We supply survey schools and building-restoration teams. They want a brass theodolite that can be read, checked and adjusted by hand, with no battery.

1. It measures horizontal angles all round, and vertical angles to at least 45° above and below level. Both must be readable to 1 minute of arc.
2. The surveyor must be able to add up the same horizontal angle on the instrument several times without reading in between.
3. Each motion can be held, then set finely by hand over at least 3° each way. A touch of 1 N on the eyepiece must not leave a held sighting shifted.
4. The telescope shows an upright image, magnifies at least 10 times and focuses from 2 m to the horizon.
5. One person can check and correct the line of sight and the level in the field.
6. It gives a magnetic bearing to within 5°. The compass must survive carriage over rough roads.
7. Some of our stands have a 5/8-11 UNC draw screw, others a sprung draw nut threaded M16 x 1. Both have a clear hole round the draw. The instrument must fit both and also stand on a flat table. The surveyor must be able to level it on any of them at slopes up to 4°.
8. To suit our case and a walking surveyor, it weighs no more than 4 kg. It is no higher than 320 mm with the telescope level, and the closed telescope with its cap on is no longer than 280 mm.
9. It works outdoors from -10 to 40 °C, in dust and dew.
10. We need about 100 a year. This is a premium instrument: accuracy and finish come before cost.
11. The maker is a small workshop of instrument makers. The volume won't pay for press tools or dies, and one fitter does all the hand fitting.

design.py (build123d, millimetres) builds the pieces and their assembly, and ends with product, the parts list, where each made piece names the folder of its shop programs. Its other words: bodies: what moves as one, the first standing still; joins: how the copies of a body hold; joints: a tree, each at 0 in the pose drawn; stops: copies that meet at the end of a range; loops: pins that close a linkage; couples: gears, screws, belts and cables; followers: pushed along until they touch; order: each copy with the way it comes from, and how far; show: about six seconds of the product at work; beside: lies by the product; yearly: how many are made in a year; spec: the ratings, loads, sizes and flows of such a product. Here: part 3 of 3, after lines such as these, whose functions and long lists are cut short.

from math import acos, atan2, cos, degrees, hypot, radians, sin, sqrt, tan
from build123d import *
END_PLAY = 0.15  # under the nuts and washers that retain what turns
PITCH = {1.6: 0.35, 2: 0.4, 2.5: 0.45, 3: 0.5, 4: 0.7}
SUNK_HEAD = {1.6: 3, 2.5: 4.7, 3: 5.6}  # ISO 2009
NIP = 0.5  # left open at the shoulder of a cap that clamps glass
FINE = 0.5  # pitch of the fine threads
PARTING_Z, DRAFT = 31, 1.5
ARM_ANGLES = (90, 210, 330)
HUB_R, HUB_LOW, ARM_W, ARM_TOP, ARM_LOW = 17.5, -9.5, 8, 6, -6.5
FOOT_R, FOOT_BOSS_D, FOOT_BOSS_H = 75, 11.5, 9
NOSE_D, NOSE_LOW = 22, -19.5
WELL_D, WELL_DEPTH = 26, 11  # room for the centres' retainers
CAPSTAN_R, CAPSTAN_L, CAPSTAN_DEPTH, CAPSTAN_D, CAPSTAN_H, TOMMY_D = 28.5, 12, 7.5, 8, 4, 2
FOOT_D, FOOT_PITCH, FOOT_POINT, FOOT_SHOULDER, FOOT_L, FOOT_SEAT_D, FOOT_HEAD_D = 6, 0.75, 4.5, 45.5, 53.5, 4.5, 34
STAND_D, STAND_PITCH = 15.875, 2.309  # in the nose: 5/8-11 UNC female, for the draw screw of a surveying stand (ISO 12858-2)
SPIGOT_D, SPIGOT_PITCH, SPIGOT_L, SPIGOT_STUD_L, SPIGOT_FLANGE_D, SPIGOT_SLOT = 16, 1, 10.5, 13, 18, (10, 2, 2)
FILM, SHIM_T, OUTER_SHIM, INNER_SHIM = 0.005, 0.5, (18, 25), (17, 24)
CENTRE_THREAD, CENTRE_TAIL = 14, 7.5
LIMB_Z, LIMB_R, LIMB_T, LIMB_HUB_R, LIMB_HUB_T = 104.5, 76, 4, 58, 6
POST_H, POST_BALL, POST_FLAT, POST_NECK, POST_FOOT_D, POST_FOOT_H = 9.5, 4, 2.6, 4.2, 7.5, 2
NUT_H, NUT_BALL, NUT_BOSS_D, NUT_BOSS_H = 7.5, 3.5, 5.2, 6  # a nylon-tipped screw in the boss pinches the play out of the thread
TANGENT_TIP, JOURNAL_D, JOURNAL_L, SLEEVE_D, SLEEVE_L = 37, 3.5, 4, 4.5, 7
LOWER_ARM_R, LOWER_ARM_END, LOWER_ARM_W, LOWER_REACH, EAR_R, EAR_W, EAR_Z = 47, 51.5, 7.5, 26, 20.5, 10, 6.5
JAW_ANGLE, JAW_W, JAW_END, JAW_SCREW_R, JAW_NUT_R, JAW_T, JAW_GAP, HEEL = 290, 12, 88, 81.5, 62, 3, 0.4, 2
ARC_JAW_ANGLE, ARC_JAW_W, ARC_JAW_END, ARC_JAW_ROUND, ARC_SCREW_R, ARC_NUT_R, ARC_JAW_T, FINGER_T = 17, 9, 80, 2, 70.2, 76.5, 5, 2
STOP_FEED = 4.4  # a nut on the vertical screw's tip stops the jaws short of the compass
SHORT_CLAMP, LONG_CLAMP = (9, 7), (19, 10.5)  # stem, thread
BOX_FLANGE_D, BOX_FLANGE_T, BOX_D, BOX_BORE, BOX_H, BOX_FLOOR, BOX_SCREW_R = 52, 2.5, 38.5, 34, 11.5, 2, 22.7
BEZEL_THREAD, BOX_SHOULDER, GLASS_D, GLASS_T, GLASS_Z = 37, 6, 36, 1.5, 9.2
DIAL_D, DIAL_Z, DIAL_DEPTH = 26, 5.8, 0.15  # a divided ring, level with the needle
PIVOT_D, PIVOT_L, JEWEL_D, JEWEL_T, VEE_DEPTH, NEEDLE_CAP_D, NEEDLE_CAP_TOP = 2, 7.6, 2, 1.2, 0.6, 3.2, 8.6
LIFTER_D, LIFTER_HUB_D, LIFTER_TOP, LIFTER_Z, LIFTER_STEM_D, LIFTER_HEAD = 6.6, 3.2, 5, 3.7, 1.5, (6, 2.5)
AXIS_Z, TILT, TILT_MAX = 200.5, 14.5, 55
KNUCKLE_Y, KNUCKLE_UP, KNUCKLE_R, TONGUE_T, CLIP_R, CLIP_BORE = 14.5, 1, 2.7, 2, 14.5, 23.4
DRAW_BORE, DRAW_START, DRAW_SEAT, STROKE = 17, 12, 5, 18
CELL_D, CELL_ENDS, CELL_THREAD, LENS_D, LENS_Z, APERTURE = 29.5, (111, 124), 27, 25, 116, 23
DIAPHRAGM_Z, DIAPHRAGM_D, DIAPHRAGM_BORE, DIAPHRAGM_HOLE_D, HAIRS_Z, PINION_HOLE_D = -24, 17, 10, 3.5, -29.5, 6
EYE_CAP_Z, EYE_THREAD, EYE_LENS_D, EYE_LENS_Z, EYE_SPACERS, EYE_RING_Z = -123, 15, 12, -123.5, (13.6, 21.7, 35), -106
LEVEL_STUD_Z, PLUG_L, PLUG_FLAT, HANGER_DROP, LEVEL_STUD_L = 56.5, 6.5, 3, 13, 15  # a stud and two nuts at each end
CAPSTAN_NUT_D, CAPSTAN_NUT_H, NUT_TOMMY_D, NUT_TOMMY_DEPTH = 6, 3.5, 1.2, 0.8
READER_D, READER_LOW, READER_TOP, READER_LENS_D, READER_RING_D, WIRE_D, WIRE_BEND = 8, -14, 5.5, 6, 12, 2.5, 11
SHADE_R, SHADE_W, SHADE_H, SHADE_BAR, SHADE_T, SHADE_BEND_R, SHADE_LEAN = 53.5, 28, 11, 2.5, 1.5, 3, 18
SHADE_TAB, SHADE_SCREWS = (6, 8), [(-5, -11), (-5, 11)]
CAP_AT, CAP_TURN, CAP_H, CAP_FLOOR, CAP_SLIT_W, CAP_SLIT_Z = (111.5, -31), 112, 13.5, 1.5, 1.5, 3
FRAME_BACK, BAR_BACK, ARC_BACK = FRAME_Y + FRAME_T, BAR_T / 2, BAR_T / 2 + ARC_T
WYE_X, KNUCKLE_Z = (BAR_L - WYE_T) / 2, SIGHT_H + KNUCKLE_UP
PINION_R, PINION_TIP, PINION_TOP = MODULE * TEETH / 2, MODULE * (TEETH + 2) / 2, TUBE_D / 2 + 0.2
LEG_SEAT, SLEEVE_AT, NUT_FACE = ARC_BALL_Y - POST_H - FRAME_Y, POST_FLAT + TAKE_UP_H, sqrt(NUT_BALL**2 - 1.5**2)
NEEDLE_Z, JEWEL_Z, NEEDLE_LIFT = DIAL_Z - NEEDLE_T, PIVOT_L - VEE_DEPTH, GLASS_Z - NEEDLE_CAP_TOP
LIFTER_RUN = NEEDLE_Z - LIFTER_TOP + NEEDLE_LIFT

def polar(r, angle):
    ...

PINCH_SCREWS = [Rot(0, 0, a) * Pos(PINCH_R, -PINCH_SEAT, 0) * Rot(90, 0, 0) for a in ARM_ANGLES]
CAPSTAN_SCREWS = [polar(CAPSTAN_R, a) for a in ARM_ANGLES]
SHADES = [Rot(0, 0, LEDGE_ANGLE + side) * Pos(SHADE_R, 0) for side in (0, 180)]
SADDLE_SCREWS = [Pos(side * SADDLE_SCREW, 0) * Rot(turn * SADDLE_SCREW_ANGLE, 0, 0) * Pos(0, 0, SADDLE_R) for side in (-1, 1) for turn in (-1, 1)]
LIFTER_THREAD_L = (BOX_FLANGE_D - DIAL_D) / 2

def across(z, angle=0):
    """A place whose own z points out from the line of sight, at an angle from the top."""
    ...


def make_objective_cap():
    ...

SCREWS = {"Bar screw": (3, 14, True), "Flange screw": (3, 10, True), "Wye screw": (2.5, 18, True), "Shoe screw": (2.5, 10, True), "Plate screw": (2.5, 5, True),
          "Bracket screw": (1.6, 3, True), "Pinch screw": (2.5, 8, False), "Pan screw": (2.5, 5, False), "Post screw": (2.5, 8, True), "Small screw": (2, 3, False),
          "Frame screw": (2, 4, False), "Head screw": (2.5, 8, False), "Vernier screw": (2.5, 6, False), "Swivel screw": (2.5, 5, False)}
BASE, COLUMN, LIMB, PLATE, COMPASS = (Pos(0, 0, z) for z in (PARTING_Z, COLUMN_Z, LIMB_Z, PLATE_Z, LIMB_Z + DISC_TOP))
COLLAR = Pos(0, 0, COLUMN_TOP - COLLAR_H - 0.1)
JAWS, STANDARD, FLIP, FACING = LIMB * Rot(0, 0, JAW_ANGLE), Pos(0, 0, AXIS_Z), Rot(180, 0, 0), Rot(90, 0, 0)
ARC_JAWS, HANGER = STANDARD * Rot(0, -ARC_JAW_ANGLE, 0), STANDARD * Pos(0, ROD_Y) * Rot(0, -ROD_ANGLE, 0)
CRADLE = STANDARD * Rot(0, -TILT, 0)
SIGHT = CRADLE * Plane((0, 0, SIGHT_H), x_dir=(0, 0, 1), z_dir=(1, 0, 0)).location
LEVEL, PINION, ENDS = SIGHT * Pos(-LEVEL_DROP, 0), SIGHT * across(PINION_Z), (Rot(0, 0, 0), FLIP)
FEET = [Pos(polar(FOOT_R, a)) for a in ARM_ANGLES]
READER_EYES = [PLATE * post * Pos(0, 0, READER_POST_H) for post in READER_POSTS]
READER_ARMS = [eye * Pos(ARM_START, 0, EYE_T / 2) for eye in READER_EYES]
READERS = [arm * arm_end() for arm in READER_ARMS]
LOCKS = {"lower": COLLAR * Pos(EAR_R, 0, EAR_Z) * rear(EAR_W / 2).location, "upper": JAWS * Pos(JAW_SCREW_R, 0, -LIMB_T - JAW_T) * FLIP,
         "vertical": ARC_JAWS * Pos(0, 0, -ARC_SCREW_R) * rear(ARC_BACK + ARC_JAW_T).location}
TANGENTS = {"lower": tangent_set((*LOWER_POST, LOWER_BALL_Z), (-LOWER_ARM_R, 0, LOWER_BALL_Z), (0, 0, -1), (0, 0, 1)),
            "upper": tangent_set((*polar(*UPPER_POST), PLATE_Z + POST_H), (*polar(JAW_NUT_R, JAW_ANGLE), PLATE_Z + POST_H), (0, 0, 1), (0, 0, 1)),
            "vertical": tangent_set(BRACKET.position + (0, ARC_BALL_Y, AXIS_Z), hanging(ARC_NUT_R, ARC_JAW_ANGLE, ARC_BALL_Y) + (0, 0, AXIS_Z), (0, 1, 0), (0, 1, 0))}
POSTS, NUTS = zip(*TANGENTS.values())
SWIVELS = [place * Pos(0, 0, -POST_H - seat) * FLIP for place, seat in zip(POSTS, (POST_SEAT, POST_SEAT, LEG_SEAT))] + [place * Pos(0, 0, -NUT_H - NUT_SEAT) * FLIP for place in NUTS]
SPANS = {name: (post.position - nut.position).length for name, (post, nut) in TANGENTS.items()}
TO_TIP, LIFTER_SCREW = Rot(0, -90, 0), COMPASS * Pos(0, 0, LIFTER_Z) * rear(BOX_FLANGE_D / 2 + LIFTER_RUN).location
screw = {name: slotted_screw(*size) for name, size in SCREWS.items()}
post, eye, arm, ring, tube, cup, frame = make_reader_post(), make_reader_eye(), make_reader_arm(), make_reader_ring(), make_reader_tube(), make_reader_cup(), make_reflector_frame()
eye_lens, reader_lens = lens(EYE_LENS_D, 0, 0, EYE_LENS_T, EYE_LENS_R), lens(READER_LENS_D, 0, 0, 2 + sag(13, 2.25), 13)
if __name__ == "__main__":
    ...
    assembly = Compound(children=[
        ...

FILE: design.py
        *[place * tube for place in READERS],  # Reader tube
        *[place * Pos(0, 0, READER_TOP - 1) * reader_lens for place in READERS],  # Reader lens
        *[place * cup for place in READERS],  # Reader cup
        *[PLATE * place * frame for place in SHADES],  # Reflector frame
        *[PLATE * place * Pos(*spot, SHADE_T) * screw["Frame screw"] for place in SHADES for spot in SHADE_SCREWS],  # Frame screw
        Pos(CAP_AT) * Rot(0, 0, CAP_TURN) * make_objective_cap(),  # Objective cap-1
    ])


# ---- The product

BRIGHT, BRONZED, BLACKED, STEEL = "brass", "#744726 bronze", "black paint", "stainless steel"
X, Y, Z = Vector(1, 0, 0), Vector(0, 1, 0), Vector(0, 0, 1)
UP, AHEAD = SIGHT.x_axis.direction, SIGHT.z_axis.direction


def thread(male, d, start, end, pitch=None):
    """Between two points, or two heights on the piece's z axis."""
    start, end = (p if isinstance(p, (tuple, Vector)) else (0, 0, p) for p in (start, end))
    return {"male": male, "d": d, "pitch": pitch or PITCH[d], "from": start, "to": end}


def upright(d, spots, low, high, pitch=None):
    return [thread(False, d, (*spot, low), (*spot, high), pitch) for spot in spots]


def made(finish, *threads, material="brass C360"):
    return {"material": material, "finish": finish, **({"threads": list(threads)} if threads else {})}


def glass(name, grams):
    return {"bought": name, "material": "glass", "finish": "clear glass", "grams": grams}

def copies(name, *numbers):
    return [f"{name}-{n}" for n in numbers]


def one(*names):
    return [f"{name}-1" for name in names]


def put(names, way=None, travel=20):
    return {"put": names, "from": way, "travel": travel} if way is not None else {"put": names}


def group(name, steps, way, travel):
    return [{"group": name, "steps": steps}, put([f"@{name}"], way, travel)]


def joint(name, kind, on, moves, at, axis, **more):
    return {"name": name, "type": kind, "on": on, "moves": moves, "at": at, "axis": axis, **more}


MADE = {
    "Tribrach": made(BRONZED, *upright(FOOT_D, [polar(FOOT_R, a) for a in ARM_ANGLES], -FOOT_BOSS_H, FOOT_BOSS_H, FOOT_PITCH), *upright(4, CAPSTAN_SCREWS, ARM_TOP - CAPSTAN_DEPTH, ARM_TOP),
                     thread(False, STAND_D, NOSE_LOW, ARM_TOP - WELL_DEPTH, STAND_PITCH), material="brass CC754S"),
    "Foot screw": made(STEEL, thread(True, FOOT_D, FOOT_POINT, FOOT_SHOULDER, FOOT_PITCH), material="stainless steel 303"),
    "Foot head": made(BRIGHT),
    "Spigot": made(BRIGHT, thread(True, SPIGOT_D, -SPIGOT_L, -1 - 2 * SPIGOT_PITCH, SPIGOT_PITCH), thread(True, STAND_D, SPIGOT_STUD_L, 1.5 * STAND_PITCH, STAND_PITCH)),
    "Column foot": made(BRONZED),
    "Capstan screw": made(BRIGHT, thread(True, 4, -CAPSTAN_L, -1.4)),
    "Column": made(BRONZED),
    "Lower clamp": made(BRONZED, thread(False, 3, (EAR_R, -EAR_W / 2, EAR_Z), (EAR_R, 0, EAR_Z))),
    "Outer centre": made(BRONZED, thread(True, CENTRE_THREAD, -CENTRE_TAIL, -2 - END_PLAY, 1), material="phosphor bronze"),
    "Limb": made(BRIGHT),
    "Inner centre": made(BRIGHT),
    "Retaining washer": made(BRONZED),
    "Upper plate": made(BRIGHT),
    "Upper jaw": made(BRONZED, *upright(3, [(JAW_SCREW_R, 0)], JAW_GAP - LIMB_T, 0.7)),
    "Lower jaw": made(BRONZED),
    "Short clamp screw": made(BRONZED, thread(True, 3, -SHORT_CLAMP[1], -1), material="phosphor bronze"),
    "Long clamp screw": made(BRONZED, thread(True, 3, -LONG_CLAMP[1], -1), material="phosphor bronze"),
    "Ball post": made(BRONZED),
    "Leg post": made(BLACKED),
    "Ball nut": made(BRONZED, thread(False, 3, (-NUT_BALL, 0, 0), (NUT_BALL, 0, 0))),
    "Tangent screw": made(BRONZED, thread(True, 3, -TANGENT_TIP, POST_FLAT - JOURNAL_L - 1), material="phosphor bronze"),
    "Tangent sleeve": made(BRONZED, thread(False, 3, 0, SLEEVE_L)),
    "Compass box": made(BRIGHT, thread(True, BEZEL_THREAD, GLASS_Z, BOX_SHOULDER + 1, FINE), thread(False, 2, (0, BOX_D / 2, LIFTER_Z), (0, DIAL_D / 2, LIFTER_Z))),
    "Needle pivot": made(STEEL, material="stainless steel 420"),
    "Lifter": made(BRIGHT),
    "Lifter screw": made(BRONZED, thread(True, 2, -LIFTER_THREAD_L, -1), material="phosphor bronze"),
    "Needle cap": made(BRIGHT),
    "Needle": made("blackened steel", material="spring steel"),
    "Bezel": made(BRIGHT, thread(False, BEZEL_THREAD, BOX_SHOULDER + NIP, GLASS_Z + NIP, FINE)),
    "Shoe": made(BRONZED),
    "A-frame": made(BRONZED),
    "Head": made(BRONZED),
    "Vernier": made(BRIGHT),
    "Tangent bracket": made(BLACKED),
    "Stage bar": made(BRONZED),
    "Axis": made(BRONZED, material="phosphor bronze"),
    "Semicircle": made(BRIGHT),
    "Front jaw": made(BRONZED, thread(False, 3, (0, BAR_BACK - FINGER_T, -ARC_SCREW_R), (0, ARC_BACK - JAW_GAP, -ARC_SCREW_R))),
    "Back jaw": made(BRONZED),
    "Hanger ring": made(BRONZED),
    "Hanger ball": made(BRONZED),
    "Hanger rod": made(BRONZED),
    "Wye": made(BRONZED),
    "Clip": made(BRONZED),
    "Eye pin": made(STEEL, material="stainless steel 304"),
    "Body tube": made(BRONZED),
    "Bearing collar": made(BRONZED, material="phosphor bronze"),
    "Draw tube": made(BRIGHT),
    "Rack": made(BRIGHT),
    "Objective mount": made(BRONZED, thread(True, CELL_THREAD, CELL_ENDS[0] + 3.5, CELL_ENDS[0] + 1, FINE)),
    "Objective cell": made(BRIGHT, thread(False, CELL_THREAD, CELL_ENDS[0] + NIP, CELL_ENDS[0] + 3.5, FINE)),
    "Pinion": made(BRONZED, material="phosphor bronze"),
    "Pinion bracket": made(BRONZED),
    "Focus knob": made(BRONZED),
    "Diaphragm": made(BLACKED),
    "Eyepiece tube": made(BRONZED, thread(False, EYE_THREAD, EYE_CAP_Z + NIP, EYE_CAP_Z + 5, FINE)),
    "Short spacer": made(BLACKED),
    "Middle spacer": made(BLACKED),
    "Long spacer": made(BLACKED),
    "Eye cap": made(BRONZED, thread(True, EYE_THREAD, EYE_CAP_Z + 4, EYE_CAP_Z + 1, FINE)),
    "Level tube": made(BRONZED),
    "Level plug": made(BRONZED),
    "Level hanger": made(BRONZED, thread(True, 2.5, -HANGER_DROP - LEVEL_STUD_L, -HANGER_DROP - 1), material="phosphor bronze"),
    "Capstan nut": made(BRIGHT, thread(False, 2.5, 0, CAPSTAN_NUT_H)),
    "Reader post": made(BRONZED, material="phosphor bronze"),
    "Reader eye": made(BLACKED),
    "Reader arm": made(BLACKED, material="phosphor bronze"),
    "Reader ring": made(BLACKED),
    "Reader tube": made(BRIGHT, thread(True, READER_D, READER_TOP, READER_TOP - 3.5, FINE)),
    "Reader cup": made(BRONZED, thread(False, READER_D, READER_TOP - 3, READER_TOP + 0.25, FINE)),
    "Reflector frame": made(BLACKED, material="phosphor bronze"),
    "Objective cap": made(BRIGHT),
}
BOUGHT = {
    **{name: {"bought": f"slotted {'countersunk screw ISO 2009' if sunk else 'pan head screw ISO 1580'} M{d} x {length}, brass", "material": "brass", "finish": BRIGHT,
              "grams": round(0.007 * d * d * (length + d), 2), "threads": [thread(True, d, (d - SUNK_HEAD[d]) / 2 if sunk else 0, -length)]} for name, (d, length, sunk) in SCREWS.items()},
    "Centre nut": {"bought": "ISO4035 M14x1"},
    "Stop nut": {"bought": "ISO4035 M3", "finish": BRIGHT},
    "Steady pin": {"bought": "ISO2338 2x8", "finish": STEEL},
    **{name: {"bought": f"shim ring {bore} x {d} x {SHIM_T}, stainless, DIN 988", "material": "stainless steel", "finish": STEEL, "grams": 0.9}
       for name, (bore, d) in (("Outer shim", OUTER_SHIM), ("Inner shim", INNER_SHIM))},
    **{name: {"bought": "disc spring 6 x 3.2 x 0.3, stainless, 110 N", "material": "stainless spring steel 301", "finish": STEEL, "grams": 0.05, "flexible": True}
       for name in ("Swivel spring", "Thrust spring")},
    "Set screw": {"bought": "set screw with nylon tip M3 x 4, socket 1.5", "material": "stainless steel", "finish": STEEL, "grams": 0.11, "threads": [thread(True, 3, 0.75, 4)]},
    "Set screw tip": {"bought": "set screw with nylon tip M3 x 4, socket 1.5", "material": "pa66", "finish": "white nylon", "grams": 0.003},
    "Jewel": {"bought": "sapphire vee jewel 2 x 1.2 mm, 90 degrees, radius 0.08", "material": "sapphire", "finish": "clear glass", "grams": 0.014},
    "Hinge pin": {"bought": "slotted spring pin ISO 8752 2 x 6, stainless", "material": "stainless spring steel 301", "finish": STEEL, "grams": 0.09, "flexible": True},
    "Cushion": {"bought": "FOOT 4x2"},
    "Drag ring": {"bought": "ORING 3x1.5"},
    "Pivot ring": {"bought": "ORING 4x1.5"},
    "Friction ring": {"bought": "ORING 16x1.5"},
    "Disc spring": {"bought": "disc spring DIN 2093 C, 16 x 8.2 x 0.4, 154 N", "material": "spring steel 51CrV4", "finish": "phosphated, dark grey", "grams": 0.47, "flexible": True},
    "Flint lens": glass("achromatic doublet 25 mm, f 150 mm, coated 400-700 nm", 3.65),
    "Crown lens": glass("achromatic doublet 25 mm, f 150 mm, coated 400-700 nm", 2.8),
    "Eyepiece lens": glass("singlet lens 12 mm, plano-convex, f 20 mm, glass", 0.71),
    "Reader lens": glass("singlet lens 6 mm, plano-convex, f 25 mm, glass", 0.15),
    "Graticule": glass("cross-line graticule 12 x 1 mm", 0.3),
    "Compass glass": glass("glass disc 36 x 1.5 mm", 3.8),
    "Vial": glass("ground spirit level vial 7.8 x 70 mm, 60 seconds per 2 mm", 4),
}

# Each tangent set: the body that carries its post, the body that carries its nut, its clamp screw and its post
SETS = {"lower": ("limb", "collar", "Long clamp screw-1", "Ball post-1"), "upper": ("plate", "jaws", "Short clamp screw-1", "Ball post-2"),
        "vertical": ("plate", "arc jaws", "Long clamp screw-2", "Leg post-1")}
# Feed of each ball nut, away from its post and toward it; where nothing stops it, the range ends at the screw's tip, though the screw can be turned right out
TO_SLEEVE = {name: span - SLEEVE_AT - SLEEVE_L - NUT_FACE for name, span in SPANS.items()}
FEEDS = {"lower": (-7.5, TO_SLEEVE["lower"]), "upper": (-8, 7.9), "vertical": (-STOP_FEED, TO_SLEEVE["vertical"])}
FEED_STOPS = [("lower", 1, "Ball nut-1", "Tangent sleeve-1"), ("upper", 1, "Upper jaw-1", "Upper plate-1"), ("vertical", 1, "Ball nut-3", "Tangent sleeve-3"), ("vertical", 0, "Ball nut-3", "Stop nut-1")]
CLAMP_TURNS = {"lower": 22, "upper": 15, "vertical": 22}  # until the screw is out; the loose jaw moves with its partner
FOOT_RANGE = [360 * (PARTING_Z + FOOT_BOSS_H - z) / FOOT_PITCH for z in (FOOT_SHOULDER, FOOT_POINT)]
MAGNIFIER_RANGES, CLIP_OPEN, PIN_RANGE = ((-10, 149), (-10, 157)), 138, (-6.2, 13)
SET_BODIES, SET_JOINTS, SET_LOOPS, SET_COUPLES, SET_STEPS = {}, [], [], [], {}
for n, (name, (carrier, clamp, lock, post)) in enumerate(SETS.items(), 1):
    post_place, nut_place = TANGENTS[name]
    ball, way = post_place.position, post_place.x_axis.direction
    SET_BODIES |= {f"{name} post": [post, f"Swivel spring-{n}", f"Swivel screw-{n}"], f"{name} lock": [lock],
                   f"{name} screw": [f"Tangent screw-{n}", f"Thrust spring-{n}", f"Tangent sleeve-{n}"] + ["Stop nut-1"] * (name == "vertical"),
                   f"{name} nut": [f"Ball nut-{n}", f"Set screw-{n}", f"Set screw tip-{n}", f"Swivel spring-{n + 3}", f"Swivel screw-{n + 3}"]}
    SET_JOINTS += [joint(f"{name} clamp", "screw", clamp, f"{name} lock", LOCKS[name].position, LOCKS[name].z_axis.direction, pitch=PITCH[3], range=[0, 360 * CLAMP_TURNS[name]], comes_out=True),
                   joint(f"{name} swivel", "hinge", carrier, f"{name} post", ball, post_place.z_axis.direction),
                   joint(f"{name} tangent", "hinge", f"{name} post", f"{name} screw", ball, way, range=[-360 * feed / PITCH[3] for feed in reversed(FEEDS[name])]),
                   joint(f"{name} feed", "slide", f"{name} post", f"{name} nut", ball, way)]
    SET_LOOPS.append({"between": [f"{name} nut", clamp], "at": nut_place.position, "axis": nut_place.z_axis.direction})
    SET_COUPLES.append({"follows": f"{name} feed", "drive": f"{name} tangent", "ratio": -PITCH[3] / 360, "between": [f"Ball nut-{n}", f"Tangent screw-{n}"]})
    pinch = put([f"Set screw-{n}", f"Set screw tip-{n}"], nut_place.z_axis.direction, 5)
    SET_STEPS[name] = [*[put([f"{piece}-{n}"], post_place.y_axis.direction, 8) for piece in ("Thrust spring", "Tangent sleeve")], put([f"Tangent screw-{n}"], way, 42),
                       *(group("lower nut", [put(one("Ball nut")), pinch], -way, 16) if name == "lower" else [pinch])]

SWIVEL_STEPS = [[put([f"Swivel {piece}-{n}"], place.z_axis.direction, 10) for piece in ("spring", "screw")] for n, place in enumerate(SWIVELS, 1)]
LIFTER_HOME = -360 * LIFTER_RUN / PITCH[2]

READER_STEPS = []
for n, place in enumerate(READERS, 1):
    up, out = place.z_axis.direction, READER_ARMS[n - 1].x_axis.direction
    steps = [put([f"Reader arm-{n}"]), put([f"Reader eye-{n}"], -out, 6), put([f"Reader ring-{n}"], place.x_axis.direction, 4),
             put([f"Reader tube-{n}"], up, 22), put([f"Reader lens-{n}"], up, 4), put([f"Reader cup-{n}"], up, 6)]
    READER_STEPS.append([*group(f"magnifier {n}", steps, Z, 4.5), put([f"Pan screw-{n + 4}"], Z, 6)])

product = {
    "name": "Brass wye theodolite",
    "yearly": 100,
    "pieces": {**{name: {"folder": name.lower().replace(" ", "_").replace("-", "_"), **piece} for name, piece in MADE.items()}, **BOUGHT},
    "bodies": {
        "base": ["Tribrach-1"],
        **{f"foot {n}": [f"Foot screw-{n}", f"Foot head-{n}"] for n in (1, 2, 3)},
        "collar": ["Lower clamp-1"],
        "limb": one("Limb", "Outer centre", "Centre nut", "Outer shim", "Inner shim") + copies("Flange screw", 1, 2, 3),
        "jaws": one("Upper jaw", "Lower jaw"),
        "plate": one("Upper plate", "Inner centre", "Retaining washer", "Compass box", "Needle pivot", "Compass glass", "Bezel", "A-frame", "Head", "Small screw", "Vernier", "Tangent bracket")
        + ["Flange screw-4"] + copies("Plate screw", *range(1, 13)) + copies("Frame screw", 1, 2, 3, 4) + copies("Head screw", 1, 2, 3, 4) + copies("Pan screw", 5, 6)
        + [copy for name in ("Shoe", "Shoe screw", "Steady pin", "Vernier screw", "Reader post", "Post screw", "Pivot ring", "Reflector frame") for copy in copies(name, 1, 2)],
        "needle": one("Needle", "Needle cap", "Jewel"),
        "lifter": ["Lifter-1"],
        "lifter screw": ["Lifter screw-1"],
        **{f"magnifier {n}": [f"Reader {name}-{n}" for name in ("eye", "arm", "ring", "tube", "lens", "cup")] for n in (1, 2)},
        "arc jaws": one("Front jaw", "Back jaw", "Hanger ring", "Hanger ball", "Hanger rod"),
        "cradle": one("Stage bar", "Axis", "Disc spring", "Semicircle") + ["Retaining washer-2", "Flange screw-5"] + copies("Wye", 1, 2) + copies("Hinge pin", 1, 2)
        + copies("Bar screw", 1, 2, 3, 4) + copies("Wye screw", 1, 2, 3, 4) + copies("Steady pin", 3, 4),
        **{f"clip {n}": [f"Clip-{n}", f"Cushion-{n}"] for n in (1, 2)},
        **{f"pin {n}": [f"Eye pin-{n}"] for n in (1, 2)},
        # Diaphragm and level are set once, by their screws and nuts, and stand here with the telescope
        "telescope": one("Body tube", "Pinion bracket", "Drag ring", "Diaphragm", "Graticule", "Level tube", "Vial") + copies("Pan screw", 1, 2, 3, 4)
        + copies("Capstan nut", 1, 2, 3, 4) + copies("Bracket screw", 1, 2, 3, 4) + [copy for name in ("Bearing collar", "Level plug", "Level hanger") for copy in copies(name, 1, 2)],
        "objective": one("Draw tube", "Rack", "Objective mount", "Objective cell", "Flint lens", "Crown lens"),
        "pinion": one("Pinion", "Focus knob"),
        "eyepiece": one("Eyepiece tube", "Friction ring", "Short spacer", "Middle spacer", "Long spacer", "Eye cap") + copies("Eyepiece lens", 1, 2, 3, 4),
        **SET_BODIES,
    },

    "joins": [
        *[[f"Foot screw-{n}", f"Foot head-{n}", "press"] for n in (1, 2, 3)],
        *[[f"Hinge pin-{n}", f"Wye-{n}", "press"] for n in (1, 2)],
        ["Pinion-1", "Focus knob-1", "press"],
        ["Needle pivot-1", "Compass box-1", "press"],
        ["Axis-1", "Stage bar-1", "press"],
        *[[f"Steady pin-{n}", piece, "press"] for n, piece in enumerate(one("A-frame", "A-frame", "Stage bar", "Stage bar"), 1)],
        # Soft solder, by torch
        *[[*one(a, b), "solder"] for a, b in (("Column", "Column foot"), ("Tangent bracket", "A-frame"), ("Hanger ring", "Hanger ball"), ("Hanger ball", "Hanger rod"),
                                              ("Hanger rod", "Back jaw"), ("Rack", "Draw tube"), ("Objective mount", "Draw tube"))],
        *[[f"Bearing collar-{n}", "Body tube-1", "solder"] for n in (1, 2)],
        *[[f"{a}-{n}", f"{b}-{n}", "solder"] for n in (1, 2)
          for a, b in (("Level hanger", "Bearing collar"), ("Reader arm", "Reader eye"), ("Reader arm", "Reader ring"), ("Reader tube", "Reader ring"))],
        # Cement
        *[[*one(a, b), "glue"] for a, b in (("Needle", "Needle cap"), ("Jewel", "Needle cap"), ("Graticule", "Diaphragm"))],
        *[[f"Level plug-{n}", "Level tube-1", "glue"] for n in (1, 2)],
        *[[f"Cushion-{n}", f"Clip-{n}", "glue"] for n in (1, 2)],
        ["Vial-1", "Level tube-1", "glue"],  # bedded in plaster
        # Thread-locking compound
        ["Stop nut-1", "Tangent screw-3", "glue"],
        *[[f"Swivel screw-{n}", piece, "glue"] for n, piece in enumerate([*copies("Ball post", 1, 2), "Leg post-1", *copies("Ball nut", 1, 2, 3)], 1)],
        *[[f"Tangent sleeve-{n}", f"Tangent screw-{n}", "glue"] for n in (1, 2, 3)],
    ],

    "joints": [
        # On its feet a foot screw lifts the base, and doesn't move itself
        *[joint(f"level {n}", "screw", "base", f"foot {n}", place.position, Z, pitch=FOOT_PITCH, range=FOOT_RANGE, comes_out=True, lifted=True,
                after={"lower clamp": 180, "lower motion": -50}) for n, place in enumerate(FEET, 1)],
        joint("lower motion", "hinge", "base", "collar", COLLAR.position, Z, after={"lower clamp": 180}, holds_by=["Lower clamp-1", "Column-1"]),
        joint("lower fine", "hinge", "collar", "limb", LIMB.position, Z),
        joint("upper motion", "hinge", "limb", "jaws", LIMB.position, Z, after={"upper clamp": 180}, holds_by=["Lower jaw-1", "Limb-1"]),
        joint("upper fine", "hinge", "jaws", "plate", LIMB.position, Z),
        joint("vertical fine", "hinge", "plate", "arc jaws", STANDARD.position, -Y),
        joint("elevation", "hinge", "arc jaws", "cradle", STANDARD.position, -Y, range=[-TILT_MAX - TILT, TILT_MAX - TILT], after={"vertical clamp": 180},
              holds_by=["Back jaw-1", "Semicircle-1"]),
        *SET_JOINTS,
        joint("lifter screw", "screw", "plate", "lifter screw", LIFTER_SCREW.position, Y, pitch=PITCH[2], range=[LIFTER_HOME, 360 * LIFTER_THREAD_L / PITCH[2]], comes_out=True),
        joint("lifter", "slide", "plate", "lifter", COMPASS.position, Z, range=[0, LIFTER_RUN]),
        # The earth's field turns the needle, which hangs plumb on its point; its rocking has no joint
        joint("needle", "turn-slide", "plate", "needle", (COMPASS * Pos(0, 0, PIVOT_L)).position, Z, range=[0, NEEDLE_LIFT], holds_by="load"),
        *[joint(f"magnifier {n}", "hinge", "plate", f"magnifier {n}", place.position, Z, range=MAGNIFIER_RANGES[n - 1], holds_by=[f"Pivot ring-{n}", f"Reader eye-{n}"])
          for n, place in enumerate(READER_EYES, 1)],
        *[joint(f"pin {n}", "slide", "cradle", f"pin {n}", (CRADLE * Pos(side * WYE_X, -KNUCKLE_Y, KNUCKLE_Z)).position, side * AHEAD, range=PIN_RANGE, comes_out=True,
                holds_by=[f"Eye pin-{n}", f"Clip-{n}"]) for n, side in ((1, 1), (2, -1))],
        *[joint(f"clip {n}", "hinge", "cradle", f"clip {n}", (CRADLE * Pos(side * WYE_X, KNUCKLE_Y, KNUCKLE_Z)).position, -AHEAD, range=[0, CLIP_OPEN], after={f"pin {n}": PIN_RANGE[1]}, holds_by="hand")
          for n, side in ((1, 1), (2, -1))],
        # With the clips open the telescope rolls or lifts out, and can be laid in again end for end; shut, the cushions hold it
        joint("wyes", "turn-slide", "cradle", "telescope", SIGHT.position, UP, about=AHEAD, range=[0, 40], comes_out=True,
              after={"pin 1": PIN_RANGE[1], "pin 2": PIN_RANGE[1], "clip 1": CLIP_OPEN, "clip 2": CLIP_OPEN}, holds_by="hand"),
        # Far marks are sharp with the objective 3 mm out, and the hairs with the eyepiece 2 mm out
        joint("focus knob", "hinge", "telescope", "pinion", PINION.position, UP, range=[0, degrees(STROKE / PINION_R)], holds_by=["Drag ring-1", "Focus knob-1"]),
        joint("focus", "slide", "telescope", "objective", SIGHT.position, AHEAD, range=[0, STROKE]),
        joint("eyepiece", "slide", "telescope", "eyepiece", SIGHT.position, -AHEAD, range=[0, 74], comes_out=True, holds_by=["Friction ring-1", "Body tube-1"]),
    ],
    "loops": SET_LOOPS,
    "followers": [{"joint": "lifter", "between": ["Lifter-1", "Lifter screw-1"], "toward": -1}, {"joint": "needle.slide", "between": ["Needle cap-1", "Lifter-1"], "toward": -1}],
    "couples": [*SET_COUPLES, {"follows": "focus", "drive": "focus knob", "ratio": radians(PINION_R), "between": ["Rack-1", "Pinion-1"]}],
    "stops": [
        *[{"joint": "elevation", "at": side * TILT_MAX - TILT, "between": ["Stage bar-1", "A-frame-1"]} for side in (-1, 1)],
        *[{"joint": f"level {n}", "at": FOOT_RANGE[0], "between": [f"Foot head-{n}", "Tribrach-1"]} for n in (1, 2, 3)],
        *[{"joint": f"{name} feed", "at": FEEDS[name][end], "between": pair} for name, end, *pair in FEED_STOPS],
        *[{"joint": f"magnifier {n}", "at": MAGNIFIER_RANGES[n - 1][0], "between": [f"Reader tube-{n}", f"Shoe-{3 - n}"]} for n in (1, 2)],
        *[{"joint": f"pin {n}", "at": PIN_RANGE[0], "between": [f"Eye pin-{n}", f"Wye-{n}"]} for n in (1, 2)],
        *[{"joint": f"clip {n}", "at": CLIP_OPEN, "between": [f"Clip-{n}", f"Wye-{n}"]} for n in (1, 2)],
        {"joint": "lifter screw", "at": LIFTER_HOME, "between": ["Lifter screw-1", "Compass box-1"]},
        {"joint": "focus", "at": 0, "between": ["Objective mount-1", "Body tube-1"]},
        {"joint": "focus", "at": STROKE, "between": ["Draw tube-1", "Pinion-1"]},
        {"joint": "eyepiece", "at": 0, "between": ["Eyepiece tube-1", "Body tube-1"]},
    ],
    "order": [
        put(one("Tribrach")),
        *[step for n in (1, 2, 3) for step in group(f"foot {n}", [put([f"Foot screw-{n}"]), put([f"Foot head-{n}"], Z, 10)], Z, 42)],
        *[put([f"Pinch screw-{n}"], place.z_axis.direction, 10) for n, place in enumerate(PINCH_SCREWS, 1)],
        put(one("Spigot"), -Z, 15),
        *group("centres", [
            put(one("Column")), put(one("Column foot"), -Z, 8), put(one("Lower clamp"), Z), put(one("Long clamp screw"), Y, 12), put(one("Outer shim"), Z, 2),
            *group("limb", [put(one("Limb")), put(one("Outer centre"), -Z, 8), put(copies("Flange screw", 1, 2, 3), -Z, 11),
                            put(["Ball post-1"], -Z, 4), *SWIVEL_STEPS[0], *SET_STEPS["lower"]], Z, 62),
            put(one("Centre nut"), -Z, 9), *SWIVEL_STEPS[3], put(one("Inner shim"), Z, 2),
            *group("plate", [put(one("Upper plate")), put(["Ball post-2"], Z, 4), *SWIVEL_STEPS[1], put(copies("Reader post", 1, 2), Z, 5), put(copies("Post screw", 1, 2), -Z, 9),
                             put(one("Inner centre"), Z, 82), put(copies("Plate screw", 1, 2, 3), Z, 6)], Z, 78),
            put(one("Retaining washer"), -Z, 5), put(["Flange screw-4"], -Z, 11)], Z, 15),
        *[{"put": [f"Capstan screw-{n}"], "path": [13 * Z, Vector(polar(90, a + 30))]} for n, a in enumerate(ARM_ANGLES, 1)],
        *group("jaw", [put(one("Upper jaw")), put(["Ball nut-2"], Z, 4), *SWIVEL_STEPS[4]], Z, 10), put(one("Lower jaw"), -Z, 5), put(one("Short clamp screw"), -Z, 8),
        *group("compass", [put(one("Compass box")), put(one("Needle pivot"), Z, 10), put(one("Lifter"), Z, 8), put(one("Lifter screw"), Y, 18),
                           *group("needle", [put(one("Needle cap")), put(one("Jewel"), -Z, 4), put(one("Needle"), -Z, 2)], Z, 6),
                           put(one("Compass glass"), Z, 3), put(one("Bezel"), Z, 6)], Z, 5),
        put(copies("Plate screw", 4, 5, 6), Z, 12),
        put(copies("Shoe", 1, 2), Z, 5), put(copies("Plate screw", *range(7, 13)), Z, 6),
        put(copies("Reflector frame", 1, 2), Z, 2), put(copies("Frame screw", 1, 2, 3, 4), Z, 5),
        put(copies("Pivot ring", 1, 2), Z, 7), *READER_STEPS[0],
        *group("standard", [
            put(one("A-frame")), put(one("Tangent bracket"), Y, 5), put(copies("Steady pin", 1, 2), Y, 4), put(one("Head"), Y, 6), put(copies("Head screw", 1, 2, 3, 4), Y, 10),
            put(one("Small screw"), -Y, 5), put(one("Vernier"), Y, 5), put(copies("Vernier screw", 1, 2), Y, 7),
            *group("stage", [put(one("Stage bar")), put(one("Axis"), -Y, 28), put(copies("Wye", 1, 2), UP, 5), put(copies("Wye screw", 1, 2, 3, 4), -UP, 19),
                             put(copies("Steady pin", 3, 4), Y, 5)], -Y, 28),
            put(one("Disc spring"), Y, 3), put(["Retaining washer-2"], Y, 3), put(["Flange screw-5"], Y, 11),
            put(one("Semicircle"), Y, 20), put(copies("Bar screw", 1, 2, 3, 4), -Y, 15),
            *group("hanger", [put(one("Back jaw")), put(one("Hanger rod"), HANGER.z_axis.direction, 6), put(one("Hanger ball"), HANGER.z_axis.direction, 5),
                              put(one("Hanger ring"), HANGER.z_axis.direction, 5), put(["Ball nut-3"], Y, 4), *SWIVEL_STEPS[5]], Y, 16),
            put(one("Leg post"), Y, 17), *SWIVEL_STEPS[2], *SET_STEPS["vertical"], put(one("Stop nut"), -NUTS[2].x_axis.direction, 4),
            put(one("Front jaw"), -ARC_JAWS.z_axis.direction, 22), put(["Long clamp screw-2"], Y, 12)], Z, 30),
        put(copies("Shoe screw", 1, 2), -Y, 100), *SET_STEPS["upper"], *READER_STEPS[1],
        *group("telescope", [
            put(one("Body tube")), put(["Bearing collar-1"], AHEAD, 52), put(["Bearing collar-2"], -AHEAD, 66), put(copies("Level hanger", 1, 2), -UP, 5),
            *group("diaphragm", [put(one("Diaphragm")), put(one("Graticule"), -AHEAD, 3)], -AHEAD, 98),
            *[put([f"Pan screw-{n}"], (SIGHT * across(DIAPHRAGM_Z, 90 * (n - 1))).z_axis.direction, 6) for n in (1, 2, 3, 4)],
            *group("objective", [put(one("Draw tube")), put(one("Rack"), UP, 5), put(one("Objective mount"), AHEAD, 7), put(one("Flint lens", "Crown lens"), AHEAD, 5),
                                 put(one("Objective cell"), AHEAD, 12)], AHEAD, 92),
            *group("pinion", [put(one("Pinion bracket")), put(one("Pinion"), -UP, 17), put(one("Drag ring"), UP, 6), put(one("Focus knob"), UP, 5)], UP, 7),
            *[put([f"Bracket screw-{n}"], (PINION * place).z_axis.direction, 40) for n, place in enumerate(SADDLE_SCREWS, 1)],
            *group("eyepiece", [put(one("Eyepiece tube")), put(one("Friction ring"), AHEAD, 66),
                                *[put([name], -AHEAD, 83) for name in ("Eyepiece lens-4", "Long spacer-1", "Eyepiece lens-3", "Middle spacer-1", "Eyepiece lens-2",
                                                                       "Short spacer-1", "Eyepiece lens-1", "Eye cap-1")]], -AHEAD, 75),
            put(copies("Capstan nut", 1, 2), -UP, 18),
            *group("level", [put(one("Level tube")), put(one("Vial"), AHEAD, 90), put(["Level plug-1"], AHEAD, 7), put(["Level plug-2"], -AHEAD, 7)], -UP, 16),
            put(copies("Capstan nut", 3, 4), -UP, 6)], UP, 35),
        *[step for n in (1, 2) for step in group(f"clip {n}", [put([f"Clip-{n}"]), put([f"Cushion-{n}"], -UP, 4)], UP, 15)],
        *[put([f"{name}-{n}"], side * AHEAD, 14) for name in ("Hinge pin", "Eye pin") for n, side in ((1, 1), (2, -1))],
        put(one("Objective cap"), Z, 10),
    ],
    "show": [
        {"move": {"upper clamp": 180, "vertical clamp": 180}, "seconds": 0.5},
        {"move": {"upper motion": 70, "elevation": -40}, "seconds": 1.5},
        {"move": {"upper motion": -25, "elevation": 20}, "seconds": 1.5},
        {"move": {"upper clamp": 0, "vertical clamp": 0}, "seconds": 0.5},
        {"move": {"upper tangent": 1080, "vertical tangent": 1080}, "seconds": 1.2},
        {"move": {"focus knob": 330, "magnifier 1": 47, "magnifier 2": 47}, "seconds": 1},
    ],
    "beside": ["Objective cap-1"],
    "spec": {
        "size": [None, None, 306],
        "grams": 3500,
        "mates": [["Tribrach-1", "5/8-11"], ["Spigot-1", "M16x1"]],
        "work": [{"drive": "focus knob", "by": "finger", "out": "focus", "travel": STROKE},
                 *[{"drive": f"{name} tangent", "by": "finger", "out": f"{name} fine", "travel": 6} for name in SETS]],
    },
}
